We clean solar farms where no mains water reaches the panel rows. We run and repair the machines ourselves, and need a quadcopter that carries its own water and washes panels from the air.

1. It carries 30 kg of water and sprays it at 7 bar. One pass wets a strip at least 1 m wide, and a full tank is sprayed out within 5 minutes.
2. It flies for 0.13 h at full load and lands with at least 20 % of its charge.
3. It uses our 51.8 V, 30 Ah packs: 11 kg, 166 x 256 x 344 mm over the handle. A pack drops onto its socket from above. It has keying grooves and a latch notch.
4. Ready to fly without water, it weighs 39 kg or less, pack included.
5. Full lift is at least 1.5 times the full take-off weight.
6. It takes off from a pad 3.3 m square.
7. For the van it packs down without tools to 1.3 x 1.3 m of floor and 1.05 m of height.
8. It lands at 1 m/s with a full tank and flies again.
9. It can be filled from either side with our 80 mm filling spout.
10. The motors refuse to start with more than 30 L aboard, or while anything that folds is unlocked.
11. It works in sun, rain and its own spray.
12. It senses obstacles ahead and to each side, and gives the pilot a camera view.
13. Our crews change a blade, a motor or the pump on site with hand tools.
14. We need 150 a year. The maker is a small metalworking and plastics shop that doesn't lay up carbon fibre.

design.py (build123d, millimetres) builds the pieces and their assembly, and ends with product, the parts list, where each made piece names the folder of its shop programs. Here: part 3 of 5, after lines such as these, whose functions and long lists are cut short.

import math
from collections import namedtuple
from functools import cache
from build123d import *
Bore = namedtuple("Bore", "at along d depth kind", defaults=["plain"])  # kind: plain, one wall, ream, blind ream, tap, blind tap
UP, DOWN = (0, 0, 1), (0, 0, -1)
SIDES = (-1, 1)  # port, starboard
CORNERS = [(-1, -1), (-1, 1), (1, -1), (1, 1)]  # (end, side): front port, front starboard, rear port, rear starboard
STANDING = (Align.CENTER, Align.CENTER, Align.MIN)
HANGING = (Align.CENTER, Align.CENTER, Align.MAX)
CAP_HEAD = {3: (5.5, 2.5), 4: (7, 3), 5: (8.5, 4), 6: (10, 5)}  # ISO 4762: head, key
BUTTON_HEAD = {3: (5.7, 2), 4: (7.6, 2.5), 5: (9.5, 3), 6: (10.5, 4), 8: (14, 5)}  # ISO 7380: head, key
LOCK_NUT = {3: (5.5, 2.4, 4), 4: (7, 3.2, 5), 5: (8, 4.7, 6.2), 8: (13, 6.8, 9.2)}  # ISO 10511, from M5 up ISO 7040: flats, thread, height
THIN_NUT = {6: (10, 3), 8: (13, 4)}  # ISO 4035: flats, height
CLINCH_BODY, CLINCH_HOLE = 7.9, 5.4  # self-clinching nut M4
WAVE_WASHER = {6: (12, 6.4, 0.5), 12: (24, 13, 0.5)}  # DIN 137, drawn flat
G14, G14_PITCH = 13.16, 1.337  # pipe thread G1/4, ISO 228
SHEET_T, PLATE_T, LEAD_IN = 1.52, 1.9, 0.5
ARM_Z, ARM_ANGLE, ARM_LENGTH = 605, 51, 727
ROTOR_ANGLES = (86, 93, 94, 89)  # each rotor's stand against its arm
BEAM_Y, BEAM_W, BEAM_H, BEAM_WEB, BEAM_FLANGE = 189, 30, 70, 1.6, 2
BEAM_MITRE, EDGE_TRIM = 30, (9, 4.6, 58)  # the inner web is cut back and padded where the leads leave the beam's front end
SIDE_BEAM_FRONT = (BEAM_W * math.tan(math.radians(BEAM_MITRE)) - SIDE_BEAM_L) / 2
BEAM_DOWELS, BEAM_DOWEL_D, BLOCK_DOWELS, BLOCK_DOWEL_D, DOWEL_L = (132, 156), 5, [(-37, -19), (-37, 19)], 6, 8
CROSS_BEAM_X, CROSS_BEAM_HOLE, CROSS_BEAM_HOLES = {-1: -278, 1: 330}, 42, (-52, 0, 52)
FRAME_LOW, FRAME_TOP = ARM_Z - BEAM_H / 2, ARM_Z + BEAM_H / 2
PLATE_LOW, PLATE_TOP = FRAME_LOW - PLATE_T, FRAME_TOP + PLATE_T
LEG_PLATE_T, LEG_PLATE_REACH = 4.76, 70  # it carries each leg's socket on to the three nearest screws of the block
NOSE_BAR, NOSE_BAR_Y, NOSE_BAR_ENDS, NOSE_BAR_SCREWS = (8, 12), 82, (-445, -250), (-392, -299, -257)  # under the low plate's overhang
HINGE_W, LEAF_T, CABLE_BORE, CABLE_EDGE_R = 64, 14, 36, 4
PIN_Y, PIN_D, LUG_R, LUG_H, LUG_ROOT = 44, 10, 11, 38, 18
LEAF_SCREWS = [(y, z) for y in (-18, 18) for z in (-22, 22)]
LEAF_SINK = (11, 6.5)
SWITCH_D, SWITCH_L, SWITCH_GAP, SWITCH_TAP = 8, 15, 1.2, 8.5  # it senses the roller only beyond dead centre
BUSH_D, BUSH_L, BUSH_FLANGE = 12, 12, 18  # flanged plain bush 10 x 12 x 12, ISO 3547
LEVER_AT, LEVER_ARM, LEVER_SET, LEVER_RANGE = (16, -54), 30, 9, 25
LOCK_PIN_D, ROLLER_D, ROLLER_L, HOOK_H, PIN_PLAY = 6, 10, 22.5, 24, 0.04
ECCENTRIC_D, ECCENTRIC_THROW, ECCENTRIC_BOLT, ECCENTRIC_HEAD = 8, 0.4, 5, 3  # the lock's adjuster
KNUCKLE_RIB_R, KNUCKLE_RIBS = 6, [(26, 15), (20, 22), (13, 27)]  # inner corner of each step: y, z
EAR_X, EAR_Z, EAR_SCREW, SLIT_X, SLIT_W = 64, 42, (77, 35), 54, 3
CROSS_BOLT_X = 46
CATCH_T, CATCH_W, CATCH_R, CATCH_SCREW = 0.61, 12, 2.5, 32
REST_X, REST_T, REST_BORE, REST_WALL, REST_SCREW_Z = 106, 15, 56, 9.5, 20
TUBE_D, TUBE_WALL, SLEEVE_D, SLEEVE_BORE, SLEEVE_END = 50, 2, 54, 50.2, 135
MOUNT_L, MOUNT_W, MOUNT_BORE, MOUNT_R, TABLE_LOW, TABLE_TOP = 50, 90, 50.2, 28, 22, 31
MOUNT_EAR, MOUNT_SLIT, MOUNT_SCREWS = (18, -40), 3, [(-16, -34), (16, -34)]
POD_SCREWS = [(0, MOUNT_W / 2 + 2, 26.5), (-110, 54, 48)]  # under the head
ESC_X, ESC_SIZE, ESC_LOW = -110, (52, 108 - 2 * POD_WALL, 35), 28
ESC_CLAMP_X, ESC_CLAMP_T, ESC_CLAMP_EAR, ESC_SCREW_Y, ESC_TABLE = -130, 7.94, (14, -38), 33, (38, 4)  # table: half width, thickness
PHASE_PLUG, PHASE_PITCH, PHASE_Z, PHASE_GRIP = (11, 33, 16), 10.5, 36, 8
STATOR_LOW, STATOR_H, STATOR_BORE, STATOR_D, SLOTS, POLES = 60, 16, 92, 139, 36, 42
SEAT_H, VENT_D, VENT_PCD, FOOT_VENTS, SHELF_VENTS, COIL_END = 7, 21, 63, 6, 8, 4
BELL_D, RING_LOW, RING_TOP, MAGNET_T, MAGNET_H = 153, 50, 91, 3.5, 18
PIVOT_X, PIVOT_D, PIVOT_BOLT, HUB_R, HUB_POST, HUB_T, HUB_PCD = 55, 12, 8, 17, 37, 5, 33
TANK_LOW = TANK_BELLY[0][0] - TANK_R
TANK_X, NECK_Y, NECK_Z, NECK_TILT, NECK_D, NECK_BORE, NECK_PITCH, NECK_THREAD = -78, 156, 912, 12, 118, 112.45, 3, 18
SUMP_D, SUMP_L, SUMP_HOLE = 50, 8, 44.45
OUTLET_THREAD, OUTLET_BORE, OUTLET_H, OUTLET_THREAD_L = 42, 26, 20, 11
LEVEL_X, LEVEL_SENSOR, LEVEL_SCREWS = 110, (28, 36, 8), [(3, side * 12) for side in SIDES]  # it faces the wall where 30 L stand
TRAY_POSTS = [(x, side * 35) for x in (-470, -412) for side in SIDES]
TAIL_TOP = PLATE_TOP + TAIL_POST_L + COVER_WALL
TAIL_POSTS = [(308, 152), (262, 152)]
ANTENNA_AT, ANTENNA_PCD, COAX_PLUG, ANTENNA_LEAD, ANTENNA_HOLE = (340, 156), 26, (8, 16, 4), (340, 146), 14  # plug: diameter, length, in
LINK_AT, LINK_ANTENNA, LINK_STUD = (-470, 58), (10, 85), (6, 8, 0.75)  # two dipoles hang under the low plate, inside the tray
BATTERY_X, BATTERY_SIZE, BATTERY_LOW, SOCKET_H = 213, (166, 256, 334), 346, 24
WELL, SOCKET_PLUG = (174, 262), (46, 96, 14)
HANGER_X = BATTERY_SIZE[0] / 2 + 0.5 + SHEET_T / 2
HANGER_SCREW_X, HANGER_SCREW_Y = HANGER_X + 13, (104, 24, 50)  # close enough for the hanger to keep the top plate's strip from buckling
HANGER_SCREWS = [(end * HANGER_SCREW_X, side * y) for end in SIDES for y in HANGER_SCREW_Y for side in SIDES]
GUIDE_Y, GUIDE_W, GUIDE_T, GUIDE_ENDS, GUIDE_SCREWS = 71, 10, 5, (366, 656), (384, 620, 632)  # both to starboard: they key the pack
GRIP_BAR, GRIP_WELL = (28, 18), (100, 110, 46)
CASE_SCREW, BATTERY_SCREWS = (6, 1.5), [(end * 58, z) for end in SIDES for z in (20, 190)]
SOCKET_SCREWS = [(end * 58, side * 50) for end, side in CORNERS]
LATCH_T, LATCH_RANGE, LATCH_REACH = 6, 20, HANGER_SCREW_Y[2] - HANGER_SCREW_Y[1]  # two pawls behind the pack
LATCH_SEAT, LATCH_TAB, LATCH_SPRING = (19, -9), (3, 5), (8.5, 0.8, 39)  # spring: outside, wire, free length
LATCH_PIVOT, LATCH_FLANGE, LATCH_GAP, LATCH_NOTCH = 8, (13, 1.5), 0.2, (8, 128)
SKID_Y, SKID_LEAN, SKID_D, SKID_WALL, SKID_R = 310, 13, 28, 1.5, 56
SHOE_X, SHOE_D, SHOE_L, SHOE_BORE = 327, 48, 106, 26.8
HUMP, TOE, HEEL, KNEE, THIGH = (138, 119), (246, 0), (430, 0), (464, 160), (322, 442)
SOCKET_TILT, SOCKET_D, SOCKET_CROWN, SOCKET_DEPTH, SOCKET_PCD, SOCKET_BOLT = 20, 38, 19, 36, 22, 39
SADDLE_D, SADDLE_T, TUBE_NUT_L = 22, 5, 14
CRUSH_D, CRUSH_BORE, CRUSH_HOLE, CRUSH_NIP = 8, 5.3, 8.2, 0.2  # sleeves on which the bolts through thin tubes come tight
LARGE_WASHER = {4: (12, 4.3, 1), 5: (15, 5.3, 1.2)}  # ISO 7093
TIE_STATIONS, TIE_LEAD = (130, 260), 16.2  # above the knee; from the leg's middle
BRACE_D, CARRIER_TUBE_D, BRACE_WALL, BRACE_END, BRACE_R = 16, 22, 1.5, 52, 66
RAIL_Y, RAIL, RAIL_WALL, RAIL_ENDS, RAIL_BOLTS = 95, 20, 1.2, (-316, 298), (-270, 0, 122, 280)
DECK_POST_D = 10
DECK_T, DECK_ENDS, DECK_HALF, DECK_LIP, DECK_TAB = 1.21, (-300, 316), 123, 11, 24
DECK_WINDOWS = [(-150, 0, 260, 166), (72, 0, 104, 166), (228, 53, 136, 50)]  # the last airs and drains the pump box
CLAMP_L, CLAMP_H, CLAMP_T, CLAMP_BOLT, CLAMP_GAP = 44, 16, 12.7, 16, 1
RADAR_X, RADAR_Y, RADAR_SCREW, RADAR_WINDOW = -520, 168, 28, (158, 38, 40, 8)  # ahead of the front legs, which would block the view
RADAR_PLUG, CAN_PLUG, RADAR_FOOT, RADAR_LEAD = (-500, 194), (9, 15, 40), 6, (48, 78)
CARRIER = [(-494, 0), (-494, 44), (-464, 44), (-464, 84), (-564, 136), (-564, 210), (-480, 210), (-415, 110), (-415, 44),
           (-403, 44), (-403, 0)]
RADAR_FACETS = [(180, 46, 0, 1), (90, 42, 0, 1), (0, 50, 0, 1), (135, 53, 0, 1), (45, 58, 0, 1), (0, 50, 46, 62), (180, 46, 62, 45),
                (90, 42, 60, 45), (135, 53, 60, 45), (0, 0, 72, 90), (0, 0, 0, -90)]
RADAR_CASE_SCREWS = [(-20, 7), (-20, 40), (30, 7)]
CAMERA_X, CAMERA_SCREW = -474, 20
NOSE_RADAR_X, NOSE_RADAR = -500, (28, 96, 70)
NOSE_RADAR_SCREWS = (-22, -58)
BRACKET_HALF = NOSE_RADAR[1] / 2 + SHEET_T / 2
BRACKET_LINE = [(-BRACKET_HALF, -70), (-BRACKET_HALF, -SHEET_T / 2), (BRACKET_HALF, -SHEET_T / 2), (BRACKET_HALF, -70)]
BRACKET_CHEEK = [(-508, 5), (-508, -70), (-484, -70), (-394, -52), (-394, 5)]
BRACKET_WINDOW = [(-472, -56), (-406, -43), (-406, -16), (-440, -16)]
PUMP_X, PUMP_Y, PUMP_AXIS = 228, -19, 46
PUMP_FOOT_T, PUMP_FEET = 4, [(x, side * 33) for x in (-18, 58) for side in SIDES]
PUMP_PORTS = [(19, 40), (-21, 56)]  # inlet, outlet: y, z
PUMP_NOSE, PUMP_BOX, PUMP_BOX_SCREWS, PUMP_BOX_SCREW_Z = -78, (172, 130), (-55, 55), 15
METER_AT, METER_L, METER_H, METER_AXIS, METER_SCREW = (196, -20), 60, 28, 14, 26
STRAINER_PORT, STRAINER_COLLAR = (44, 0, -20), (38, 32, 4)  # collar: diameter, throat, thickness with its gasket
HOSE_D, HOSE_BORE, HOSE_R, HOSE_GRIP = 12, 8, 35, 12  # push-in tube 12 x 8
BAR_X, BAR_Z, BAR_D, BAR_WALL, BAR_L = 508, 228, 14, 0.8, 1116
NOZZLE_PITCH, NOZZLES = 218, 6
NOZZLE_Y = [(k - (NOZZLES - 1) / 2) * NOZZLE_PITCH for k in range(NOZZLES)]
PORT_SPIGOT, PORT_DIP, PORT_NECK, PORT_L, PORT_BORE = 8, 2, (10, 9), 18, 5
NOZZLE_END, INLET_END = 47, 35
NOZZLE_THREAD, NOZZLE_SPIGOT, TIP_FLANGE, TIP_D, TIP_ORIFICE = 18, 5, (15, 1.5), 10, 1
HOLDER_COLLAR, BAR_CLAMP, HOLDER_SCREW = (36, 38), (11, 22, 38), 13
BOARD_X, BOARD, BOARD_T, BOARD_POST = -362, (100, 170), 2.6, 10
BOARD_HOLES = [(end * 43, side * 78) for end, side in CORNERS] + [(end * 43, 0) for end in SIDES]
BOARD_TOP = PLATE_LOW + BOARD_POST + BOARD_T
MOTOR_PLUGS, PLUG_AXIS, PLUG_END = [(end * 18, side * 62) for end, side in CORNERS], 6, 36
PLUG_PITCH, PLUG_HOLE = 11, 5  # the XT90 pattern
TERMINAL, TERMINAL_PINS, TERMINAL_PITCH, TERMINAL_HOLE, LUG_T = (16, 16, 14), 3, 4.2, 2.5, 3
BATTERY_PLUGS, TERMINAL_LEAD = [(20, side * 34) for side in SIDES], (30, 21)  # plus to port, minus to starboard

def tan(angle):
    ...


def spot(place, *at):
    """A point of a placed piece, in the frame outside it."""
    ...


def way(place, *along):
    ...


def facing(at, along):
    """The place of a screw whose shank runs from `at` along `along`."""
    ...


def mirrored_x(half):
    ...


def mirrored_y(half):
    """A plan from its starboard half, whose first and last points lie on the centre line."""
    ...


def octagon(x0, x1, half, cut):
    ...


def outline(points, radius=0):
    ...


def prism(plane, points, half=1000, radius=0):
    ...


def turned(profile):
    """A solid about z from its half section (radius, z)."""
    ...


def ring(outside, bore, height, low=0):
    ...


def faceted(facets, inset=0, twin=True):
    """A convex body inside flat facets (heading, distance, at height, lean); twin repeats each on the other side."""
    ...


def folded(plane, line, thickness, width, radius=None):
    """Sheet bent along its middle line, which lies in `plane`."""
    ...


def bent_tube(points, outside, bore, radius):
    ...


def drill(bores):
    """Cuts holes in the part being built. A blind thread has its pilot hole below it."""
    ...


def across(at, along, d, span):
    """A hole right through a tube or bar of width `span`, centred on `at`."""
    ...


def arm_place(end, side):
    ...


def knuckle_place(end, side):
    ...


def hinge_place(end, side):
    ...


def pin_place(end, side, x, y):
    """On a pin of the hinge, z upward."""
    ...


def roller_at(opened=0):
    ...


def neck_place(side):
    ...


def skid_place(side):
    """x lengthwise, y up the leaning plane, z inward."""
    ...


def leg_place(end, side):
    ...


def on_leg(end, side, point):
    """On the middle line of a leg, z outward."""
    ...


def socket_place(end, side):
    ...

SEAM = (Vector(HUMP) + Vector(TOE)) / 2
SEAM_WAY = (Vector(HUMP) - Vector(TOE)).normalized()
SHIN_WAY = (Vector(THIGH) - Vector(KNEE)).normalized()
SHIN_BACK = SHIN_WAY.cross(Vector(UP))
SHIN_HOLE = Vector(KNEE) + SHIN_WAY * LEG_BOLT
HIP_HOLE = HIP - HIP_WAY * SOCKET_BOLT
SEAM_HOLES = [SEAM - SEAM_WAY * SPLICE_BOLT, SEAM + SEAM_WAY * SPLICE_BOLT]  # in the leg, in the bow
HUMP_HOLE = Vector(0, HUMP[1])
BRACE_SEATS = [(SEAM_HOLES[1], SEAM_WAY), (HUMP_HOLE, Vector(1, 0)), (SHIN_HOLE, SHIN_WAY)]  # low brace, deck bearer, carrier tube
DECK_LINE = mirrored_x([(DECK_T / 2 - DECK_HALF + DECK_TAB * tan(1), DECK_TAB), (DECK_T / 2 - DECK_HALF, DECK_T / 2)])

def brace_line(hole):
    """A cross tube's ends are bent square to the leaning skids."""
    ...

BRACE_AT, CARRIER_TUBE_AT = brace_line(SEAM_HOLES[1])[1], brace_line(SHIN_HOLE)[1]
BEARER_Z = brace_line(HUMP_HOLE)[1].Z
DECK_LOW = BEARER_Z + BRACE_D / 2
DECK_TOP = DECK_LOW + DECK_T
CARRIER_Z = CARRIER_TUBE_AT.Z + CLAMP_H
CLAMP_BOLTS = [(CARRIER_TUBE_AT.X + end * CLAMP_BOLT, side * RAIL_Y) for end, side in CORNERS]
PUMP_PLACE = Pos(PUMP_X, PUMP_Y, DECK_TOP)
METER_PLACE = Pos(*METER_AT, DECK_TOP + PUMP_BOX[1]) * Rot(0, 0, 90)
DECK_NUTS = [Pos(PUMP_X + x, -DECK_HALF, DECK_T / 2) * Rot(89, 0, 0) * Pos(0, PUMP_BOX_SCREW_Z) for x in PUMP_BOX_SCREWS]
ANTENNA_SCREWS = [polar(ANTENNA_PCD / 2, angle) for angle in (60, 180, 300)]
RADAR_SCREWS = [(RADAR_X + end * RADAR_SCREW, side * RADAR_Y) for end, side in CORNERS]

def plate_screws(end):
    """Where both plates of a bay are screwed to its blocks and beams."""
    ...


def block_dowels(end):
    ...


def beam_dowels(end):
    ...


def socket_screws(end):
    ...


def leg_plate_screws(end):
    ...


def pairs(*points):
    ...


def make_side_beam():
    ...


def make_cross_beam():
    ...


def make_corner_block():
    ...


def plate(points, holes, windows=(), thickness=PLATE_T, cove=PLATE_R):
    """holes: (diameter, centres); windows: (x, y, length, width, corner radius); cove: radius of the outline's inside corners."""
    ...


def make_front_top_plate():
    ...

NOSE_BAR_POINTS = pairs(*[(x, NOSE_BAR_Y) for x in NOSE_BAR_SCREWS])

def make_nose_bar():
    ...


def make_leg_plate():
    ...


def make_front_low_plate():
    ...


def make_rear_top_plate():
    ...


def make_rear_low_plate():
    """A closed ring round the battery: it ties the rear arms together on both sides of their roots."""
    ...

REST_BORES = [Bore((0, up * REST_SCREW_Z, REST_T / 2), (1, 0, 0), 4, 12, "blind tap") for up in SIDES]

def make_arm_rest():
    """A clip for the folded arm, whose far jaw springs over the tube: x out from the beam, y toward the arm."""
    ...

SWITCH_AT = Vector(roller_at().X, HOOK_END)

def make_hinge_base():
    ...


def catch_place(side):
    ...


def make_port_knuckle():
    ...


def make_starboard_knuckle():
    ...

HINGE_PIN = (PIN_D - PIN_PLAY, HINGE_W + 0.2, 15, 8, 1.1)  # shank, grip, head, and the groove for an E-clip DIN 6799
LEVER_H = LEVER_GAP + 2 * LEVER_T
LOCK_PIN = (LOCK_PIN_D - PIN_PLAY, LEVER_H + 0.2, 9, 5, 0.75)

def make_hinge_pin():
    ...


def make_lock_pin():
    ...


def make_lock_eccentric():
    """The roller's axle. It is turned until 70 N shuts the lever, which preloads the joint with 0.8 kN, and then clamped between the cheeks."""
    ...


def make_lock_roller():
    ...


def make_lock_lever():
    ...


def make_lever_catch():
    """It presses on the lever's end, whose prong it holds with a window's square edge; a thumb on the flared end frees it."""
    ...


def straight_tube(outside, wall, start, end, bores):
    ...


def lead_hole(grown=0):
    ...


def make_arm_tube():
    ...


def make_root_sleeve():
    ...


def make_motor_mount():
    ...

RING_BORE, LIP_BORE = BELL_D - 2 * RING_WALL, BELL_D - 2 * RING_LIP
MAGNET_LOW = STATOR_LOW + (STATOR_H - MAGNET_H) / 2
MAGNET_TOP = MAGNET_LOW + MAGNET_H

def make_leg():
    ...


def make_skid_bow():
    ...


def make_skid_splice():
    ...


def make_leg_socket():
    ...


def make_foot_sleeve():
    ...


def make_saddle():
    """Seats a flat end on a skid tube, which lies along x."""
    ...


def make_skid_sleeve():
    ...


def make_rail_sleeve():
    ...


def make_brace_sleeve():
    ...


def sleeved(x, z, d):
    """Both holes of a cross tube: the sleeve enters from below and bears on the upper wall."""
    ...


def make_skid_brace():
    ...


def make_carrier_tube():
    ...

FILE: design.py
RAIL_STATIONS = [*[(x, 5.5) for x in RAIL_BOLTS], (BRACE_AT.X, 4.5)]
RAIL_BORES = [bore for x, d in RAIL_STATIONS for bore in (Bore((x, 0, RAIL / 2), DOWN, CRUSH_HOLE, 2 * RAIL_WALL),
                                                          Bore((x, 0, -RAIL / 2), UP, d, 2 * RAIL_WALL))]
BEARER_BORES, BRACE_BORES = sleeved(0, BEARER_Z, 5.3), sleeved(BRACE_AT.X, BRACE_AT.Z, 4.3)
DECK_POST_L = BEARER_Z - BRACE_AT.Z
DECK_POST_TAPS = [Bore((0, 0, 0), UP, 4, 11, "blind tap"), Bore((0, 0, DECK_POST_L), DOWN, 4, 11, "blind tap")]


def make_deck_rail():
    with BuildPart() as part:
        with BuildSketch(Plane.YZ.offset(RAIL_ENDS[0])):
            Rectangle(RAIL, RAIL)
            Rectangle(RAIL - 2 * RAIL_WALL, RAIL - 2 * RAIL_WALL, mode=Mode.SUBTRACT)
        extrude(amount=RAIL_ENDS[1] - RAIL_ENDS[0])
        drill(RAIL_BORES)
    return part.part


def make_deck_post():
    with BuildPart() as part:
        Cylinder(DECK_POST_D / 2, DECK_POST_L, align=STANDING)
        drill(DECK_POST_TAPS)
    return part.part


def make_deck_bearer():
    with BuildPart() as part:
        add(bent_tube(brace_line(HUMP_HOLE), BRACE_D, BRACE_D - 2 * BRACE_WALL, BRACE_R))
        drill(BEARER_BORES)
    return part.part


def make_deck():
    front, rear = DECK_ENDS
    box_front, tab = PUMP_X - PUMP_BOX[0] / 2, PUMP_BOX[0] / 2 - 12
    with BuildPart() as part:
        add(folded(Plane.YZ.offset((front + rear) / 2), DECK_LINE, DECK_T, rear - front))
        add(prism(Plane.XZ, [(front, DECK_LIP), (box_front, DECK_LIP), (box_front, 40), (front, 40)]), mode=Mode.SUBTRACT)
        with BuildSketch():
            for x, y, length, width in DECK_WINDOWS:
                with Locations((x, y)):
                    RectangleRounded(length, width, 14)
            with Locations(*[(PUMP_X + end * (tab + 10), side * DECK_HALF) for end, side in CORNERS]):
                Rectangle(20, 10)  # the lips stop short of the pump cover's corners
            for x, d in RAIL_STATIONS:
                with Locations(*pairs((x, RAIL_Y))):
                    Circle(d / 2)
            with Locations(*[(PUMP_X + x, PUMP_Y + y) for x, y in PUMP_FEET]):
                Circle(CLINCH_HOLE / 2)
        extrude(amount=40, mode=Mode.SUBTRACT)
        drill([across(nut.position, way(nut, *UP), CLINCH_HOLE, 6) for nut in DECK_NUTS])
    return part.part


CLAMP_BORES = [Bore((end * CLAMP_BOLT, CLAMP_H, CLAMP_T / 2), (0, -1, 0), 4.5, CLAMP_H) for end in SIDES]


def make_tube_clamp():
    with BuildPart() as part:
        with BuildSketch():
            add(outline(mirrored_x([(CLAMP_L / 2, CLAMP_GAP / 2), (CLAMP_L / 2, CLAMP_H)]), 1))
            Circle(CARRIER_TUBE_D / 2, mode=Mode.SUBTRACT)
        extrude(amount=CLAMP_T)
        drill(CLAMP_BORES)
    return part.part

def make_sensor_carrier():
    return plate(mirrored_y(CARRIER), [(4.5, [*CLAMP_BOLTS, *RADAR_SCREWS, *pairs((CAMERA_X, CAMERA_SCREW))])],
                 [*[(*at, 12, 18, 2) for at in pairs(RADAR_PLUG)], *[(*at, *RADAR_WINDOW[1:]) for at in pairs((RADAR_X, RADAR_WINDOW[0]))]])


def make_radar_bracket():
    with BuildPart() as part:
        add(folded(Plane.YZ.offset(NOSE_RADAR_X), BRACKET_LINE, SHEET_T, 300))
        add(prism(Plane.XZ, BRACKET_CHEEK, radius=4), mode=Mode.INTERSECT)
        add(prism(Plane.XZ, BRACKET_WINDOW, radius=3), mode=Mode.SUBTRACT)
        drill([across((x, y, 0), UP, 4.5, 8) for x, y in TRAY_POSTS])
        drill([across((NOSE_RADAR_X, 0, z), (0, 1, 0), 4.5, 3 * BRACKET_HALF) for z in NOSE_RADAR_SCREWS])
    return part.part


# ---------------------------------------------------------------- spray bar and board

BAR_BORES = [*[Bore((x, 0, -BAR_D / 2), UP, PORT_SPIGOT, 4, "one wall") for x in (*NOZZLE_Y, 0)],
             Bore((0, 0, BAR_D / 2), DOWN, PORT_SPIGOT, 4, "one wall")]


def make_spray_bar():
    return straight_tube(BAR_D, BAR_WALL, -BAR_L / 2, BAR_L / 2, BAR_BORES)


def make_bar_port():
    """A weld-on nipple G1/4; z = 0 lies on the bar."""
    neck, length = PORT_NECK
    return turned([(PORT_BORE / 2, -PORT_DIP), (PORT_SPIGOT / 2 - 0.05, -PORT_DIP), (PORT_SPIGOT / 2 - 0.05, 0), (neck / 2, 0), (neck / 2, length),
                   (G14 / 2, length), (G14 / 2, PORT_L - 1), (G14 / 2 - 1, PORT_L), (PORT_BORE / 2, PORT_L)])


PLUG_PROFILE = [(BAR_D / 2 - BAR_WALL - 0.55, -4), (BAR_D / 2 - BAR_WALL - 0.05, -3.5), (BAR_D / 2 - BAR_WALL - 0.05, 0), (BAR_D / 2, 0),
                (BAR_D / 2, 3)]


def make_bar_plug():
    return turned([(0, PLUG_PROFILE[0][1]), *PLUG_PROFILE, (0, PLUG_PROFILE[-1][1])])


def make_bar_clamp():
    depth, width, height = BAR_CLAMP
    with BuildPart() as part:
        with BuildSketch(Plane.YZ.offset(CLAMP_GAP / 2)):
            RectangleRounded(width, height, 8)
        extrude(amount=depth - CLAMP_GAP / 2)
        drill([across((0, 0, 0), (0, 1, 0), BAR_D, width), *[Bore((0, 0, up * HOLDER_SCREW), (1, 0, 0), 4.5, depth) for up in SIDES]])
    return part.part


@cache
def make_starboard_bar_holder():
    """A fork on the rear leg, a stay, and the fixed half of the bar's clamp."""
    leg = on_leg(1, 1, SHIN_HOLE)
    shin, eye = way(leg_place(1, 1), *SHIN_WAY), Vector(BAR_X, leg.position.Y, BAR_Z)
    with BuildPart() as part:
        with Locations(facing(leg.position, shin)):
            Cylinder(HOLDER_COLLAR[0] / 2, HOLDER_COLLAR[1])
        with Locations(facing(leg.position, eye - leg.position)):
            Cylinder(6, (eye - leg.position).length - BAR_CLAMP[0] + 1, align=HANGING)
        add(Pos(eye) * Rot(0, 0, 180) * make_bar_clamp())
        with Locations(Plane(leg.position, x_dir=way(leg_place(1, 1), *SHIN_BACK), z_dir=shin)):
            Box(SKID_D, SKID_D + 0.4, 60, align=(Align.MAX, Align.CENTER, Align.CENTER), mode=Mode.SUBTRACT)
        drill([across(leg.position, shin, SKID_D + 0.4, 60), across(leg.position, way(leg, *UP), CRUSH_HOLE + 0.3, 40)])
    return part.part


def make_port_bar_holder():
    with BuildPart() as part:
        add(make_starboard_bar_holder())
        mirror(about=Plane.XZ, mode=Mode.REPLACE)
    return part.part


def make_distribution_board():
    with BuildPart() as part:
        with BuildSketch():
            Rectangle(*BOARD)
            with Locations(*BOARD_HOLES):
                Circle(1.6, mode=Mode.SUBTRACT)
            with Locations(*MOTOR_PLUGS), GridLocations(PLUG_PITCH, 1, 2, 1):
                Circle(PLUG_HOLE / 2, mode=Mode.SUBTRACT)
            with Locations(*BATTERY_PLUGS), GridLocations(TERMINAL_PITCH, TERMINAL_PITCH, TERMINAL_PINS, TERMINAL_PINS):
                Circle(TERMINAL_HOLE / 2, mode=Mode.SUBTRACT)
        extrude(amount=BOARD_T)
    return part.part


# ---------------------------------------------------------------- standard parts

def screw(head_profile, d, length, key):
    with BuildPart() as part:
        add(turned([(0, -length), (0.38 * d, -length), (d / 2, 0.12 * d - length), (d / 2, 0), *head_profile]))
        top = head_profile[-1][1]
        with BuildSketch(Plane.XY.offset(top)):
            RegularPolygon(key / 2, 6, major_radius=False)
        extrude(amount=-0.55 * top, mode=Mode.SUBTRACT)
    return part.part


@cache
def cap_screw(d, length):
    head, key = CAP_HEAD[d]
    return screw([(head / 2, 0), (head / 2, 0.9 * d), (0.45 * head, d), (0, d)], d, length, key)


@cache
def button_screw(d, length):
    head, key = BUTTON_HEAD[d]
    return screw([(head / 2, 0), (head / 2, 0.08 * d), (0.45 * head, 0.22 * d), (0.65 * key, 0.55 * d), (0, 0.55 * d)], d, length, key)


def hexagon(flats, height, low=0):
    with BuildPart() as part:
        with BuildSketch(Plane.XY.offset(low)):
            RegularPolygon(flats / 2, 6, major_radius=False)
        extrude(amount=height)
    return part.part


@cache
def lock_nut(d):
    flats, thread, height = LOCK_NUT[d]
    with BuildPart() as part:
        add(hexagon(flats, thread))
        Cylinder(0.45 * flats, height, align=STANDING)
        drill([Bore((0, 0, 0), UP, d, height)])
    return part.part


def dowel(d):
    r, edge = d / 2, 0.1 * d
    return turned([(0, 0), (r - edge, 0), (r, edge), (r, DOWEL_L - edge), (r - edge, DOWEL_L), (0, DOWEL_L)])


def flanged(bore, d, length, flange, flange_t):
    return turned([(bore / 2, -length), (d / 2, -length), (d / 2, 0), (flange / 2, 0), (flange / 2, flange_t), (bore / 2, flange_t)])


def open_ring(outside, bore, thickness, gap):
    with BuildPart() as part:
        add(ring(outside, bore, thickness))
        Box(outside, gap, 3 * thickness, align=(Align.MIN, Align.CENTER, Align.CENTER), mode=Mode.SUBTRACT)
    return part.part


def make_post(length):
    with BuildPart() as part:
        add(hexagon(8, length))
        Cylinder(2, 5.5, align=HANGING)
        drill([Bore((0, 0, length), DOWN, 4, 10)])
    return part.part


def make_grommet(hole, wall):
    r = hole / 2
    return turned([(r - 2, -2), (r + 2.5, -2), (r + 2.5, 0), (r, 0), (r, wall), (r + 2.5, wall), (r + 2.5, wall + 2), (r - 2, wall + 2)])


def make_arm_grommet():
    """As it lies in the curved wall of the arm tube."""
    with BuildPart() as part:
        with Locations(Plane.YZ):
            add(ring(TUBE_D + 3, TUBE_D - 2 * TUBE_WALL - 3, ARM_LENGTH))
        add(lead_hole(3), mode=Mode.INTERSECT)
        add(lead_hole(-2), mode=Mode.SUBTRACT)
        add(make_arm_tube(), mode=Mode.SUBTRACT)
    return part.part


def make_edge_trim():
    web = (BEAM_W - BEAM_WEB) / 2
    with BuildPart() as part:
        with BuildSketch(), Locations((SIDE_BEAM_FRONT + web * tan(BEAM_MITRE) + 2.5, web)):
            RectangleRounded(*EDGE_TRIM[:2], 1.5)
        extrude(amount=EDGE_TRIM[2] / 2, both=True)
        add(make_side_beam(), mode=Mode.SUBTRACT)
    return part.part


def make_cable_tie():
    """Round a leg and the leads that lie against it on +x."""
    with BuildPart() as part:
        with BuildSketch():
            for grown, mode in ((1.2, Mode.ADD), (0, Mode.SUBTRACT)):
                Circle(SKID_D / 2 + grown, mode=mode)
                with Locations((TIE_LEAD - 0.7, 0)):
                    Circle(3.5 + grown, mode=mode)
        extrude(amount=2.4, both=True)
    return part.part


def thin_nut(d):
    with BuildPart() as part:
        add(hexagon(*THIN_NUT[d]))
        drill([Bore((0, 0, 0), UP, d, THIN_NUT[d][1])])
    return part.part


# ---------------------------------------------------------------- bought units

def make_stator():
    yoke, shoe = STATOR_BORE / 2 + 4, STATOR_D / 2 - 1.5
    with BuildPart() as part:
        with BuildSketch(Plane.XY.offset(STATOR_LOW)):
            with PolarLocations(shoe + 1, SLOTS):
                Rectangle(3, 9.5)
            Circle(STATOR_D / 2, mode=Mode.INTERSECT)
        extrude(amount=STATOR_H)
        add(ring(2 * yoke + 1, STATOR_BORE, STATOR_H, STATOR_LOW))
        with BuildSketch(Plane.XY.offset(STATOR_LOW - COIL_END)):
            with PolarLocations((yoke + shoe) / 2, SLOTS):
                Rectangle(shoe - yoke, 7.8)
        extrude(amount=STATOR_H + 2 * COIL_END)
    return part.part


def make_magnet_set():
    outside = RING_BORE - 0.1
    with BuildPart() as part:
        with BuildSketch(Plane.XY.offset(MAGNET_LOW)):
            with PolarLocations(outside / 2, POLES):
                Rectangle(2 * MAGNET_T - 0.1, 8.5)
            Circle(outside / 2, mode=Mode.INTERSECT)
        extrude(amount=MAGNET_H)
        add(ring(outside, outside - 4, 1.5, MAGNET_TOP))
    return part.part


PHASE_PLACE = Pos(ESC_X + ESC_SIZE[0] / 2 - PHASE_GRIP, 0, PHASE_Z) * Rot(0, 90, 0)
ESC_TAPS = [bore for side in SIDES for bore in (Bore((ESC_X, side * ESC_SIZE[1] / 2, POD_SCREWS[1][2]), (0, -side, 0), 4, 10),
                                                Bore((ESC_CLAMP_X, side * ESC_SCREW_Y, ESC_LOW), UP, 4, 10))]


def make_motor_controller():
    length, width, height = ESC_SIZE
    with BuildPart() as part:
        with BuildSketch(Plane.XY.offset(ESC_LOW)):
            with Locations((ESC_X, 0)):
                RectangleRounded(length, width, 4)
        extrude(amount=height)
        with Locations((ESC_X, 0, ESC_LOW + height)):
            with GridLocations(1, 9, 1, 9):
                Box(length - 2, 3, 11, align=STANDING)
            with GridLocations(length - 12, width - 12, 2, 2):
                Cylinder(4.5, 9, align=STANDING)
        add(PHASE_PLACE * make_case(PHASE_PLUG), mode=Mode.SUBTRACT)
        drill(ESC_TAPS)
    return part.part


def make_battery():
    length, width, height = BATTERY_SIZE
    with BuildPart() as part:
        with BuildSketch():
            add(outline(octagon(-length / 2, length / 2, width / 2, 10), 4))
        extrude(amount=height)
        chamfer(part.edges().group_by(Axis.Z)[0] + part.edges().group_by(Axis.Z)[-1], 3)
        with Locations(*[(0, side * width / 2, 125) for side in SIDES]):
            Box(76, 5, 210, mode=Mode.SUBTRACT)
        drill([Bore((x, side * width / 2, z), (0, -side, 0), *CASE_SCREW) for x, z in BATTERY_SCREWS for side in SIDES])
        depth, span = LATCH_NOTCH
        with Locations((length / 2, 0, PLATE_TOP + SHEET_T - BATTERY_LOW - 0.5)):
            Box(2 * depth, span, LATCH_T + 2, align=STANDING, mode=Mode.SUBTRACT)
        add(prism(Plane.XZ, [(length / 2 - depth, 0), (length / 2, 0), (length / 2, 2 * depth)], span / 2), mode=Mode.SUBTRACT)
        with Locations(*[(end * length / 2, GUIDE_Y) for end in SIDES]):
            Box(2 * GUIDE_T - 0.6, GUIDE_W + 0.4, GUIDE_ENDS[1] - BATTERY_LOW + 1, align=STANDING, mode=Mode.SUBTRACT)
        with BuildSketch(Plane.XY.offset(height - 22)):
            Rectangle(length, width)
            add(outline(octagon(1 - length / 2, length / 2 - 1, width / 2 - 1, 10)), mode=Mode.SUBTRACT)
        extrude(amount=1.5, mode=Mode.SUBTRACT)
        add(prism(Plane.YZ, mirrored_x([(92, height), (84, height + 10)]), length / 2 - 4))
        with BuildSketch(Plane.XZ), Locations((0, height + 10)):
            Rectangle(GRIP_WELL[0], GRIP_WELL[2], align=(Align.CENTER, Align.MAX))
            RectangleRounded(*GRIP_BAR, 5, align=(Align.CENTER, Align.MAX), mode=Mode.SUBTRACT)
        extrude(amount=GRIP_WELL[1] / 2, both=True, mode=Mode.SUBTRACT)
        Box(*(size + 1.2 for size in SOCKET_PLUG), align=STANDING, mode=Mode.SUBTRACT)
    return part.part


def make_battery_socket():
    with BuildPart() as part:
        with BuildSketch():
            RectangleRounded(140, 190, 12)
        extrude(amount=-SOCKET_H)
        Box(*SOCKET_PLUG, align=STANDING)
        chamfer(part.edges().group_by(Axis.Z)[-1], 3)
        drill([Bore((x, y, -SOCKET_H), UP, 5, 12) for x, y in SOCKET_SCREWS])
    return part.part


def push_in(at, along, passage):
    """A push-in port for the hose, and the passage behind it."""
    return [Bore(at, along, HOSE_D, HOSE_GRIP), Bore(at, along, HOSE_BORE, passage)]


def make_strainer():
    """z = 0 is the end of the tank's outlet. The port is turned to the hose before the union nut is done up."""
    collar, throat, thickness = STRAINER_COLLAR
    with BuildPart() as part:
        add(turned([(0, -46), (26, -46), (31, -40), (31, -10), (27, -8), (throat / 2, -8), (throat / 2, -thickness), (collar / 2, -thickness),
                    (collar / 2, 0), (0, 0)]))
        with BuildSketch(Plane.XY.offset(-40)):
            with PolarLocations(31, 12, 15):
                Rectangle(5, 5)
        extrude(amount=14)
        with Locations(facing(STRAINER_PORT, (-1, 0, 0))):
            Cylinder(10, 20, align=HANGING)
        drill([Bore((0, 0, 0), DOWN, OUTLET_BORE, 40), *push_in(STRAINER_PORT, (-1, 0, 0), 40)])
    return part.part


def make_strainer_nut():
    _, throat, thickness = STRAINER_COLLAR
    with BuildPart() as part:
        add(hexagon(50, OUTLET_THREAD_L + thickness + 3, -thickness - 3))
        drill([Bore((0, 0, -thickness), UP, OUTLET_THREAD, OUTLET_H), across((0, 0, 0), UP, throat + 0.6, OUTLET_H)])
    return part.part


def make_pump():
    with BuildPart() as part:
        with BuildSketch():
            RectangleRounded(140, 78, 5)
        extrude(amount=PUMP_FOOT_T)
        with BuildSketch(Plane.YZ.offset(PUMP_NOSE)):
            with Locations((0, PUMP_AXIS)):
                RectangleRounded(76, 2 * PUMP_AXIS - 4, 14)
        extrude(amount=48)
        with BuildSketch(Plane.YZ.offset(PUMP_NOSE)):
            with Locations((0, PUMP_AXIS)):
                Circle(28)
            Rectangle(24, PUMP_AXIS, align=(Align.CENTER, Align.MIN))
        extrude(amount=152)
        with Locations((25, 0, PUMP_AXIS + 24)):
            Box(90, 44, 22, align=STANDING)
        drill([Bore((-22, 0, PUMP_AXIS), (1, 0, 0), 31, 74), Bore((-40, 0, PUMP_AXIS), (1, 0, 0), 8.1, 114)])
        drill([Bore((x, y, 0), UP, 4.5, PUMP_FOOT_T) for x, y in PUMP_FEET])
        drill([bore for y, z in PUMP_PORTS for bore in push_in((PUMP_NOSE, y, z), (1, 0, 0), 22)] + [Bore((PUMP_NOSE + 20, 0, PUMP_AXIS), (1, 0, 0),
                                                                                                          60, 10)])
    return part.part


def make_pump_rotor():
    return turned([(0, -39.8), (4, -39.8), (4, -21), (15, -21), (15, 51), (4, 51), (4, 73.8), (0, 73.8)])


def make_flow_meter():
    with BuildPart() as part:
        with BuildSketch():
            RectangleRounded(24, 2 * METER_SCREW + 12, 4)
        extrude(amount=PUMP_FOOT_T)
        Cylinder(19, METER_H, align=STANDING)
        with Locations(facing((0, 0, METER_AXIS), (1, 0, 0))):
            Cylinder(10, METER_L)
        drill([bore for end in SIDES for bore in push_in((end * METER_L / 2, 0, METER_AXIS), (-end, 0, 0), METER_L / 2)])
        drill([Bore((0, side * METER_SCREW, 0), UP, 4.5, PUMP_FOOT_T) for side in SIDES])
    return part.part


def port_fitting(profile, bores):
    """A fitting that screws onto a nipple of the bar."""
    with BuildPart() as part:
        add(hexagon(19, 11, PORT_NECK[1]))
        add(turned([(0, PORT_L), *profile, (0, profile[-1][1])]))
        drill([Bore((0, 0, 0), UP, G14, PORT_L), *bores])
    return part.part


def make_nozzle_body():
    shoulder, r = NOZZLE_END - NOZZLE_SPIGOT, NOZZLE_THREAD / 2
    return port_fitting([(8, PORT_L), (8, 24), (11.5, 27), (11.5, shoulder), (r, shoulder), (r, NOZZLE_END)],
                        [Bore((0, 0, 0), UP, PORT_BORE, NOZZLE_END)])


def make_nozzle_tip():
    """Its fan is turned along the bar, and then clamped by the cap."""
    (flange, thickness), r = TIP_FLANGE, TIP_ORIFICE / 2
    with BuildPart() as part:
        add(turned([(2.5, 0), (flange / 2, 0), (flange / 2, thickness), (TIP_D / 2, thickness), (TIP_D / 2, 6), (r, 6), (r, 3), (2.5, 1)]))
        add(prism(Plane.XZ, [(0, 4), (1.5, 6.5), (-1.5, 6.5)], 8), mode=Mode.SUBTRACT)
    return part.part


def make_nozzle_cap():
    low, seat, r = 1 - NOZZLE_SPIGOT, TIP_FLANGE[1], NOZZLE_THREAD / 2
    return turned([(r, low), (13.5, low), (13.5, seat), (11, seat + 2), (TIP_D / 2 + 0.2, seat + 2), (TIP_D / 2 + 0.2, seat), (r, seat)])


def make_inlet_fitting():
    return port_fitting([(9, PORT_L), (9, INLET_END)], push_in((0, 0, INLET_END), DOWN, INLET_END))


def make_bleed_valve():
    return port_fitting([(6.5, PORT_L), (6.5, 30), (8, 30), (8, 38)], [Bore((0, 0, 0), UP, PORT_BORE, 26)])


def make_radar():
    with BuildPart() as part:
        with Locations((0, 0, RADAR_FOOT)):
            add(faceted(RADAR_FACETS))
        with Locations(*[(end * RADAR_SCREW, 0) for end in SIDES]):
            Cylinder(8, RADAR_FOOT, align=STANDING)
        with Locations((RADAR_LEAD[0] - 6, 0, RADAR_LEAD[1] + 5)):
            Cylinder(6, 32, align=HANGING)
        with Locations(*[(RADAR_PLUG[0] - RADAR_X, side * (RADAR_PLUG[1] - RADAR_Y), RADAR_FOOT) for side in SIDES]):
            Box(*CAN_PLUG[:2], 6, align=STANDING, mode=Mode.SUBTRACT)
        drill([Bore((end * RADAR_SCREW, 0, 0), UP, 4, 10) for end in SIDES])
        drill([Bore((x, side * RADAR_FACETS[1][1], RADAR_FOOT + z), (0, -side, 0), 4, 2) for x, z in RADAR_CASE_SCREWS for side in SIDES])
    return part.part


def make_camera():
    """Camera and two lamps under a bracket; z = 0 is the carrier's underside."""
    with BuildPart() as part:
        Box(36, 60, 8, align=HANGING)
        Box(24, 36, 36, align=HANGING)
        with Locations((6, 0, -92)):
            add(faceted([(180, 26, 30, 0), (0, 26, 30, 0), (90, 30, 30, 0), (135, 34, 30, 0), (45, 34, 30, 0), (90, 30, 20, -25), (180, 26, 14, -35),
                         (0, 26, 14, -35), (0, 0, 58, 90), (0, 0, 0, -90)]))
        drill([Bore((-20, y, z), (1, 0, 0), d, 2) for y, z, d in ((0, -64, 20), (-13, -44, 10), (13, -44, 10))])
        drill([Bore((0, side * CAMERA_SCREW, 0), DOWN, 4, 8) for side in SIDES])
    return part.part


def make_nose_radar():
    with BuildPart() as part:
        with Locations((0, 0, -8)):
            Box(*NOSE_RADAR, align=HANGING)
        chamfer(part.edges().group_by(Axis.X)[0], 4)
        drill([Bore((0, side * NOSE_RADAR[1] / 2, z), (0, -side, 0), 4, 10) for side in SIDES for z in NOSE_RADAR_SCREWS])
    return part.part


def make_antenna():
    with BuildPart() as part:
        add(turned([(0, 0), (22, 0), (20.5, 38), (18, 41), (0, 42)]))
        drill([Bore((0, 0, 0), UP, COAX_PLUG[0], COAX_PLUG[2]), *[Bore((x, y, 0), UP, 3, 6) for x, y in ANTENNA_SCREWS]])
    return part.part


def make_link_antenna():
    (d, length), (stud, height, _) = LINK_ANTENNA, LINK_STUD
    return turned([(0, -length), (d / 2 - 1.5, -length), (d / 2, -12), (d / 2, 0), (stud / 2, 0), (stud / 2, height), (0, height)])


def make_case(size, radius=3):
    with BuildPart() as part:
        with BuildSketch():
            RectangleRounded(*size[:2], radius)
        extrude(amount=size[2])
    return part.part


def xt_shell(grown, start, end):
    """The keyed outline of a motor plug, along y."""
    half, high = 9.5 + grown, 4 + grown
    points = [(-half, -high), (half - 3, -high), (half, 3 - high), (half, high - 3), (half - 3, high), (-half, high)]
    return prism(Plane.XZ.offset(-(start + end) / 2), [(x, z + PLUG_AXIS) for x, z in points], (end - start) / 2)


def make_motor_socket():
    with BuildPart() as part:
        add(xt_shell(PLUG_AXIS - 4, -5, 23))
        add(xt_shell(0, 13, 23), mode=Mode.SUBTRACT)
    return part.part


def make_motor_plug():
    with BuildPart() as part:
        add(xt_shell(0, 13, 23))
        add(xt_shell(PLUG_AXIS - 4, 23, PLUG_END))
    return part.part


TERMINAL_TAP = Bore((0, 0, TERMINAL[2]), DOWN, 8, 11)


def make_battery_terminal():
    with BuildPart() as part:
        Box(*TERMINAL, align=STANDING)
        drill([TERMINAL_TAP])
    return part.part


def make_battery_lug():
    reach, z = TERMINAL_LEAD
    with BuildPart() as part:
        with BuildSketch(Plane.XY.offset(TERMINAL[2])), Locations((0, 3)):
            RectangleRounded(TERMINAL[0], TERMINAL[1] + 6, 3)
        extrude(amount=LUG_T)
        with Locations(facing((0, reach, z), (0, -1, 0))):
            Cylinder(z - TERMINAL[2] - 0.2, reach - 10, align=HANGING)
        drill([Bore((0, 0, TERMINAL[2]), UP, 8.4, LUG_T)])
    return part.part


def make_level_sensor():
    with BuildPart() as part:
        add(make_case(LEVEL_SENSOR))
        drill([Bore((x, y, 0), UP, 3, 6) for x, y in LEVEL_SCREWS])
    return part.part


SUMP_PLACE = Pos(TANK_X, 0, TANK_LOW - SUMP_L - OUTLET_H)
PUMP_IN, PUMP_OUT = (spot(PUMP_PLACE, PUMP_NOSE + HOSE_GRIP, y, z) for y, z in PUMP_PORTS)
METER_IN, METER_OUT = (spot(METER_PLACE, end * (METER_L / 2 - HOSE_GRIP), 0, METER_AXIS) for end in SIDES)
SUMP_OUT = spot(SUMP_PLACE, *STRAINER_PORT) - Vector(HOSE_GRIP, 0, 0)
PORTS = [Pos(BAR_X, y, BAR_Z) * Rot(turn, 0, 0) * Pos(0, 0, BAR_D / 2) for y, turn in (*[(y, 180) for y in NOZZLE_Y], (0, 180), (0, 0))]
SUCTION_LINE = [SUMP_OUT, (20, 0, SUMP_OUT.Z), (100, PUMP_IN.Y, PUMP_IN.Z), PUMP_IN]
PRESSURE_LINE = [PUMP_OUT, (55, PUMP_OUT.Y, PUMP_OUT.Z), (55, -118, 200), (85, -110, METER_IN.Z), (METER_IN.X, -100, METER_IN.Z), METER_IN]
BAR_LINE = [METER_OUT, (METER_OUT.X, 85, METER_OUT.Z), (345, 85, METER_OUT.Z), (365, 50, 150), (BAR_X, 0, 150),
            spot(PORTS[NOZZLES], 0, 0, INLET_END - HOSE_GRIP)]


def make_hose(line):
    return bent_tube(line, HOSE_D, HOSE_BORE, HOSE_R)


# ---------------------------------------------------------------- places of the copies

def each(places, *inside):
    return [place * there for place in places for there in inside]


def downward(points, z):
    return [Pos(x, y, z) for x, y in points]


def upward(points, z):
    return [Pos(x, y, z) * Rot(180, 0, 0) for x, y in points]


def nuts(bolts, grip):
    return each(bolts, Pos(0, 0, -grip) * Rot(180, 0, 0))


def copies(piece, places):
    return [place * piece for place in places]


def saddle_place(side, hole, tube_way):
    at = on_leg(-1, side, hole)
    return Plane(at.position, x_dir=way(leg_place(-1, side), *tube_way), z_dir=way(at, *UP)).location


SIDE_BEAMS = [Pos(0, side * BEAM_Y, ARM_Z) * Rot(90 + 90 * side, 0, 0) for side in SIDES]
ARMS = [arm_place(*corner) for corner in CORNERS]
KNUCKLES = [knuckle_place(*corner) for corner in CORNERS]
HINGES = [hinge_place(*corner) for corner in CORNERS]
FOLD_PINS = [pin_place(*corner, 0, PIN_Y) for corner in CORNERS]
LOCK_PINS = [pin_place(*corner, *LEVER_AT) for corner in CORNERS]
LEVERS = each(HINGES, Pos(LEVER_AT) * Rot(0, 0, LEVER_SET))
ECCENTRICS = [lever * Pos(-LEVER_ARM, 0) * Rot(0, 0 if end == side else 180, 0) for lever, (end, side) in zip(LEVERS, CORNERS)]
ECCENTRIC_BOLTS = each(ECCENTRICS, Pos(0, ECCENTRIC_THROW, LEVER_H / 2))
CATCHES = [knuckle_place(end, side) * catch_place(side) for end, side in CORNERS]
PODS = each(ARMS, Pos(ARM_LENGTH, 0, 0))
ESC_CLAMPS = each(PODS, Plane.YZ.offset(ESC_CLAMP_X - ESC_CLAMP_T / 2).location)
ROTORS = [pod * Rot(0, 0, angle) for pod, angle in zip(PODS, ROTOR_ANGLES)]
PIVOTS = each(ROTORS, Pos(PIVOT_X, 0), Rot(0, 0, 180) * Pos(PIVOT_X, 0))
LEGS = [leg_place(*corner) for corner in CORNERS]
NECKS = [neck_place(side) for side in SIDES]
RESTS = [Plane((end * REST_X, side * (BEAM_Y + BEAM_W / 2), ARM_Z), x_dir=(0, side, 0), z_dir=(end * side, 0, 0)).offset(-REST_T / 2).location
         for end, side in CORNERS]
LATCHES = [Pos(BATTERY_X + HANGER_SCREW_X, side * HANGER_SCREW_Y[1], PLATE_TOP + SHEET_T + LATCH_T / 2) * Rot(90 - 90 * side, 0, 0) for side in SIDES]
LATCH_SEATS = [spot(latch, *LATCH_SEAT, 0) for latch in LATCHES]
GUIDES = [Plane((BATTERY_X + end * (HANGER_X - SHEET_T / 2), GUIDE_Y, 0), x_dir=(0, -end, 0), z_dir=(-end, 0, 0)).location for end in SIDES]
BATTERY_PLACE = Pos(BATTERY_X, 0, BATTERY_LOW)
BOARD_PLACE = Pos(BOARD_X, 0, BOARD_TOP)
PLUGS = [BOARD_PLACE * Pos(x, y) * Rot(0, 0, 0 if y > 0 else 180) for x, y in MOTOR_PLUGS]
TERMINALS = [BOARD_PLACE * Pos(x, y) * Rot(0, 0, 0 if y > 0 else 180) for x, y in BATTERY_PLUGS]
RADARS = downward(pairs((RADAR_X, RADAR_Y)), CARRIER_Z + PLATE_T)
HANGER_POINTS = [(BATTERY_X + x, y) for x, y in HANGER_SCREWS]
DECK_POINTS = [(PUMP_X + x, PUMP_Y + y) for x, y in PUMP_FEET]
METER_BOLTS = each([METER_PLACE], *downward(pairs((0, METER_SCREW)), PUMP_FOOT_T))
LIP_NUTS = each([Pos(0, 0, DECK_LOW)], *DECK_NUTS)
ROOT_BOLTS = each(KNUCKLES, facing((CROSS_BOLT_X, -HINGE_W / 2 - CATCH_T, 0), (0, 1, 0)), facing((CROSS_BOLT_X, HINGE_W / 2, 0), (0, -1, 0)))
MOUNT_BOLTS = each(PODS, facing((0, MOUNT_R, 0), (0, -1, 0)))
HIP_BOLTS = [on_leg(*corner, HIP_HOLE) * Pos(0, 0, SOCKET_D / 2) for corner in CORNERS]
SPLICE_BOLTS = [on_leg(end, side, SEAM_HOLES[k]) * Pos(0, 0, SKID_D / 2) for side in SIDES for end, k in ((-1, 0), (1, 0), (1, 1))]
BRACE_BOLTS = [on_leg(-1, side, hole) * Pos(0, 0, SKID_D / 2) for hole, _ in BRACE_SEATS for side in SIDES]
HOLDER_BOLTS = [on_leg(1, side, SHIN_HOLE) * Pos(0, 0, HOLDER_COLLAR[0] / 2) for side in SIDES]
ON_WASHER = Pos(0, 0, LARGE_WASHER[5][2])
HOLDER_NUTS = nuts(HOLDER_BOLTS, HOLDER_COLLAR[0])
BEARER_POINTS = pairs((0, RAIL_Y))
BEARER_NUTS = upward(BEARER_POINTS, BEARER_Z - BRACE_D / 2)
SWITCHES = each(HINGES, facing(roller_at() - Vector(0, ROLLER_D / 2 + SWITCH_GAP), (0, -1, 0)))

TIES = [Plane(spot(leg_place(-1, side), *(Vector(KNEE) + SHIN_WAY * along)), x_dir=way(skid_place(side), *UP),
              z_dir=way(leg_place(-1, side), *SHIN_WAY)).location for side in SIDES for along in TIE_STATIONS]
LEG_PLATES = [Pos(0, 0, PLATE_LOW - LEG_PLATE_T / 2) * Rot(90 - 90 * side, 90 - 90 * end, 0) * Pos(0, 0, -LEG_PLATE_T / 2) for end, side in CORNERS]
LEG_PLATE_POINTS = leg_plate_screws(-1) + leg_plate_screws(1)
LOW_PLATE_POINTS = [at for end in SIDES for at in plate_screws(end) if at not in LEG_PLATE_POINTS]
BAR_EYES = [Pos(BAR_X, on_leg(1, side, SHIN_HOLE).position.Y, BAR_Z) for side in SIDES]
BAR_BOLTS = each(BAR_EYES, *[facing((BAR_CLAMP[0], 0, up * HOLDER_SCREW), (-1, 0, 0)) for up in SIDES])
POST_POINTS = pairs((BRACE_AT.X, RAIL_Y))
MIDDLE_BOLTS = downward(BEARER_POINTS, DECK_TOP + RAIL)
DECK_BOLTS = downward(pairs(*[(x, RAIL_Y) for x in RAIL_BOLTS if x]), DECK_TOP + RAIL)
LATCH_POSTS = downward(HANGER_POINTS[-4:], PLATE_TOP + SHEET_T)
DOWEL_LEVELS = (PLATE_LOW, PLATE_TOP - DOWEL_L)
ANTENNAS = downward(pairs(ANTENNA_AT), TAIL_TOP)

if __name__ == "__main__":
    assembly = Compound(children=[
        *copies(make_side_beam(), SIDE_BEAMS),  # Side beam
        *copies(make_edge_trim(), SIDE_BEAMS),  # Edge trim
        *copies(make_cross_beam(), [Pos(CROSS_BEAM_X[end], 0, ARM_Z) * Rot(0, 0, 90) for end in SIDES]),  # Cross beam
        *copies(make_corner_block(), [arm_place(end, side) * Rot(90 + 90 * end, 0, 0) for end, side in CORNERS]),  # Corner block
        Pos(0, 0, PLATE_LOW) * make_front_low_plate(),  # Front low plate-1
        Pos(0, 0, PLATE_LOW) * make_rear_low_plate(),  # Rear low plate-1
        Pos(0, 0, FRAME_TOP) * make_front_top_plate(),  # Front top plate-1
        Pos(0, 0, FRAME_TOP) * make_rear_top_plate(),  # Rear top plate-1
        *copies(button_screw(5, 10), upward(LOW_PLATE_POINTS, PLATE_LOW)),  # Low plate screw
        *copies(make_leg_plate(), LEG_PLATES),  # Leg plate
        *copies(button_screw(5, 14), upward(LEG_PLATE_POINTS, PLATE_LOW - LEG_PLATE_T)),  # Leg plate screw
        *copies(make_nose_bar(), downward(pairs((0, NOSE_BAR_Y)), PLATE_LOW - NOSE_BAR[1] / 2)),  # Nose bar
        *copies(button_screw(4, 10), downward(NOSE_BAR_POINTS, FRAME_LOW)),  # Nose bar screw
        *copies(button_screw(5, 10), downward(plate_screws(-1) + plate_screws(1), PLATE_TOP)),  # Top plate screw
        *copies(dowel(BLOCK_DOWEL_D), [at for z in DOWEL_LEVELS for end in SIDES for at in downward(block_dowels(end), z)]),  # Block dowel
        *copies(dowel(BEAM_DOWEL_D), [at for z in DOWEL_LEVELS for end in SIDES for at in downward(beam_dowels(end), z)]),  # Beam dowel
        *copies(flanged(4, CLINCH_HOLE, 0.9, CLINCH_BODY, 2), [
            *downward(TRAY_POSTS, FRAME_LOW), *upward(HANGER_POINTS + pairs(*TAIL_POSTS), FRAME_TOP), *upward(DECK_POINTS, DECK_LOW),
            *nuts(LIP_NUTS, DECK_T)]),  # Clinch nut
        *copies(make_arm_rest(), RESTS),  # Arm rest
        *copies(cap_screw(4, 12), each(RESTS, *[facing(Vector(bore.at) - Vector(BEAM_WEB, 0, 0), bore.along) for bore in REST_BORES])),  # Rest screw

        *copies(make_leg(), LEGS),  # Leg
        *copies(make_skid_bow(), [skid_place(side) for side in SIDES]),  # Skid bow
        *copies(make_skid_splice(), each(LEGS, Plane(SEAM, x_dir=UP, z_dir=SEAM_WAY).location)),  # Skid splice
        *copies(make_foot_sleeve(), each(LEGS, Pos(SHOE_X, 0, 0))),  # Foot sleeve
        *copies(make_leg_socket(), [socket_place(*corner) for corner in CORNERS]),  # Leg socket
        *copies(button_screw(5, 14), downward(socket_screws(-1) + socket_screws(1), FRAME_LOW)),  # Socket screw
        *copies(button_screw(5, 45), HIP_BOLTS),  # Hip bolt
        *copies(lock_nut(5), nuts(HIP_BOLTS, SOCKET_D)),  # Hip nut
        *copies(button_screw(5, 35), SPLICE_BOLTS),  # Splice bolt
        *copies(lock_nut(5), nuts(SPLICE_BOLTS, SKID_D)),  # Splice nut
        make_skid_brace(),  # Skid brace-1
        make_carrier_tube(),  # Carrier tube-1
        *copies(make_saddle(), [saddle_place(side, *seat) for seat in BRACE_SEATS for side in SIDES]),  # Saddle
        *copies(ring(BRACE_D - 2 * BRACE_WALL - 0.1, 5, TUBE_NUT_L), nuts(BRACE_BOLTS[:4], SKID_D + SADDLE_T)),  # Brace insert
        *copies(ring(CARRIER_TUBE_D - 2 * BRACE_WALL - 0.1, 5, TUBE_NUT_L), nuts(BRACE_BOLTS[4:], SKID_D + SADDLE_T)),  # Carrier insert
        *copies(make_skid_sleeve(), each(BRACE_BOLTS[2:], Pos(0, 0, -SKID_D - SADDLE_T))),  # Skid sleeve
        *copies(ring(*LARGE_WASHER[5]), BRACE_BOLTS[2:]),  # Brace washer
        *copies(button_screw(5, 45), BRACE_BOLTS[:2] + each(BRACE_BOLTS[2:], ON_WASHER)),  # Brace bolt
        *copies(make_cable_tie(), TIES),  # Cable tie

        make_deck_bearer(),  # Deck bearer-1
        Pos(0, 0, DECK_LOW) * make_deck(),  # Deck-1
        *copies(make_deck_rail(), downward(pairs((0, RAIL_Y)), DECK_TOP + RAIL / 2)),  # Deck rail
        *copies(button_screw(5, 45), MIDDLE_BOLTS),  # Rail bolt
        *copies(button_screw(5, 30), DECK_BOLTS),  # Deck bolt
        *copies(make_brace_sleeve(), downward(BEARER_POINTS, BEARER_Z - BRACE_D / 2)
                + downward(POST_POINTS, BRACE_AT.Z - BRACE_D / 2)),  # Brace sleeve
        *copies(ring(*LARGE_WASHER[5]), BEARER_NUTS),  # Bearer washer
        *copies(lock_nut(5), each(BEARER_NUTS, ON_WASHER) + nuts(DECK_BOLTS, RAIL + DECK_T)),  # Deck nut
        *copies(make_deck_post(), downward(POST_POINTS, DECK_LOW - DECK_POST_L)),  # Deck post
        *copies(ring(*LARGE_WASHER[4]), upward(POST_POINTS, BRACE_AT.Z - BRACE_D / 2)),  # Post washer
        *copies(button_screw(4, 25), upward(POST_POINTS, BRACE_AT.Z - BRACE_D / 2 - LARGE_WASHER[4][2])),  # Post screw
        *copies(make_rail_sleeve(), downward(pairs(*[(x, RAIL_Y) for x, _ in RAIL_STATIONS]), DECK_TOP + RAIL_WALL)),  # Rail sleeve
        *copies(make_tube_clamp(), each(downward(pairs((CARRIER_TUBE_AT.X, RAIL_Y)), CARRIER_TUBE_AT.Z),
                                        *[Rot(90 * up, 0, 0) * Pos(0, 0, -CLAMP_T / 2) for up in SIDES])),  # Tube clamp
        Pos(0, 0, CARRIER_Z) * make_sensor_carrier(),  # Sensor carrier-1
        *copies(cap_screw(4, 40), downward(CLAMP_BOLTS, CARRIER_Z + PLATE_T)),  # Carrier screw
        *copies(lock_nut(4), upward(CLAMP_BOLTS, CARRIER_TUBE_AT.Z - CLAMP_H)),  # Carrier nut
        *copies(button_screw(4, 30), downward(POST_POINTS, DECK_TOP + RAIL)),  # Rail screw
        *copies(make_radar(), RADARS),  # Side radar
        *copies(button_screw(4, 10), upward(RADAR_SCREWS, CARRIER_Z)),  # Radar screw
        *copies(make_case(CAN_PLUG, 2), upward(pairs(RADAR_PLUG), CARRIER_Z + PLATE_T + RADAR_FOOT + 6)),  # Radar plug
        Pos(CAMERA_X, 0, CARRIER_Z) * make_camera(),  # Camera-1
        *copies(button_screw(4, 8), downward(pairs((CAMERA_X, CAMERA_SCREW)), CARRIER_Z + PLATE_T)),  # Camera screw

        *copies(make_hinge_base(), HINGES),  # Hinge base
        *copies(cap_screw(6, 20), each(HINGES, *[facing((-LEAF_SINK[1], y, z), (-1, 0, 0)) for y, z in LEAF_SCREWS])),  # Hinge screw
        *copies(Cylinder(SWITCH_D / 2, SWITCH_L, align=HANGING), SWITCHES),  # Lock sensor
        *copies(thin_nut(SWITCH_D), each(HINGES, facing(SWITCH_AT, (0, 1, 0)))),  # Sensor nut
        *copies(make_port_knuckle(), KNUCKLES[::2]),  # Port knuckle
        *copies(make_starboard_knuckle(), KNUCKLES[1::2]),  # Starboard knuckle
        *copies(flanged(PIN_D, BUSH_D, BUSH_L - 1, BUSH_FLANGE, 1),
                each(FOLD_PINS, *[Rot(turn, 0, 0) * Pos(0, 0, LUG_H / 2) for turn in (0, 180)])),  # Hinge bush
        *copies(make_hinge_pin(), each(FOLD_PINS, Pos(0, 0, HINGE_W / 2))),  # Hinge pin
        *copies(open_ring(16, HINGE_PIN[3], 1, 6.5), nuts(FOLD_PINS, HINGE_PIN[1] - HINGE_W / 2 + 0.05)),  # Hinge clip
        *copies(make_lock_lever(), LEVERS),  # Lock lever
        *copies(make_lock_roller(), ECCENTRICS),  # Lock roller
        *copies(make_lock_eccentric(), ECCENTRICS),  # Lock eccentric
        *copies(button_screw(ECCENTRIC_BOLT, 40), ECCENTRIC_BOLTS),  # Eccentric bolt
        *copies(lock_nut(ECCENTRIC_BOLT), nuts(ECCENTRIC_BOLTS, LEVER_H)),  # Eccentric nut
        *copies(make_lock_pin(), each(LOCK_PINS, Pos(0, 0, LEVER_H / 2))),  # Lock pin
        *copies(ring(*WAVE_WASHER[LOCK_PIN_D]), each(LOCK_PINS, *[Rot(turn, 0, 0) * Pos(0, 0, HOOK_H / 2) for turn in (0, 180)])),  # Lever washer
        *copies(open_ring(11, LOCK_PIN[3], 0.7, 4.1), nuts(LOCK_PINS, LOCK_PIN[1] - LEVER_H / 2 + 0.02)),  # Lock clip
        *copies(make_lever_catch(), CATCHES),  # Lever catch
        *copies(button_screw(3, 5), each(CATCHES, facing((CATCH_SCREW, -CATCH_T, 0), (0, 1, 0)))),  # Catch screw
        *copies(cap_screw(5, 8), ROOT_BOLTS),  # Root bolt
        *copies(cap_screw(6, 25), each(KNUCKLES, *[facing((EAR_SCREW[0], KNUCKLE_RIBS[2][0], up * EAR_SCREW[1]), (0, -1, 0))
                                                   for up in SIDES])),  # Knuckle screw
        *copies(make_root_sleeve(), each(ARMS, Rot(0, 90, 0))),  # Root sleeve
        *copies(make_arm_tube(), ARMS),  # Arm tube
        *copies(make_arm_grommet(), ARMS),  # Arm grommet

        *copies(make_motor_mount(), PODS),  # Motor mount
        *copies(cap_screw(4, 20), each(PODS, *[facing((x, MOUNT_EAR[0] / 2, z), (0, -1, 0)) for x, z in MOUNT_SCREWS])),  # Mount screw
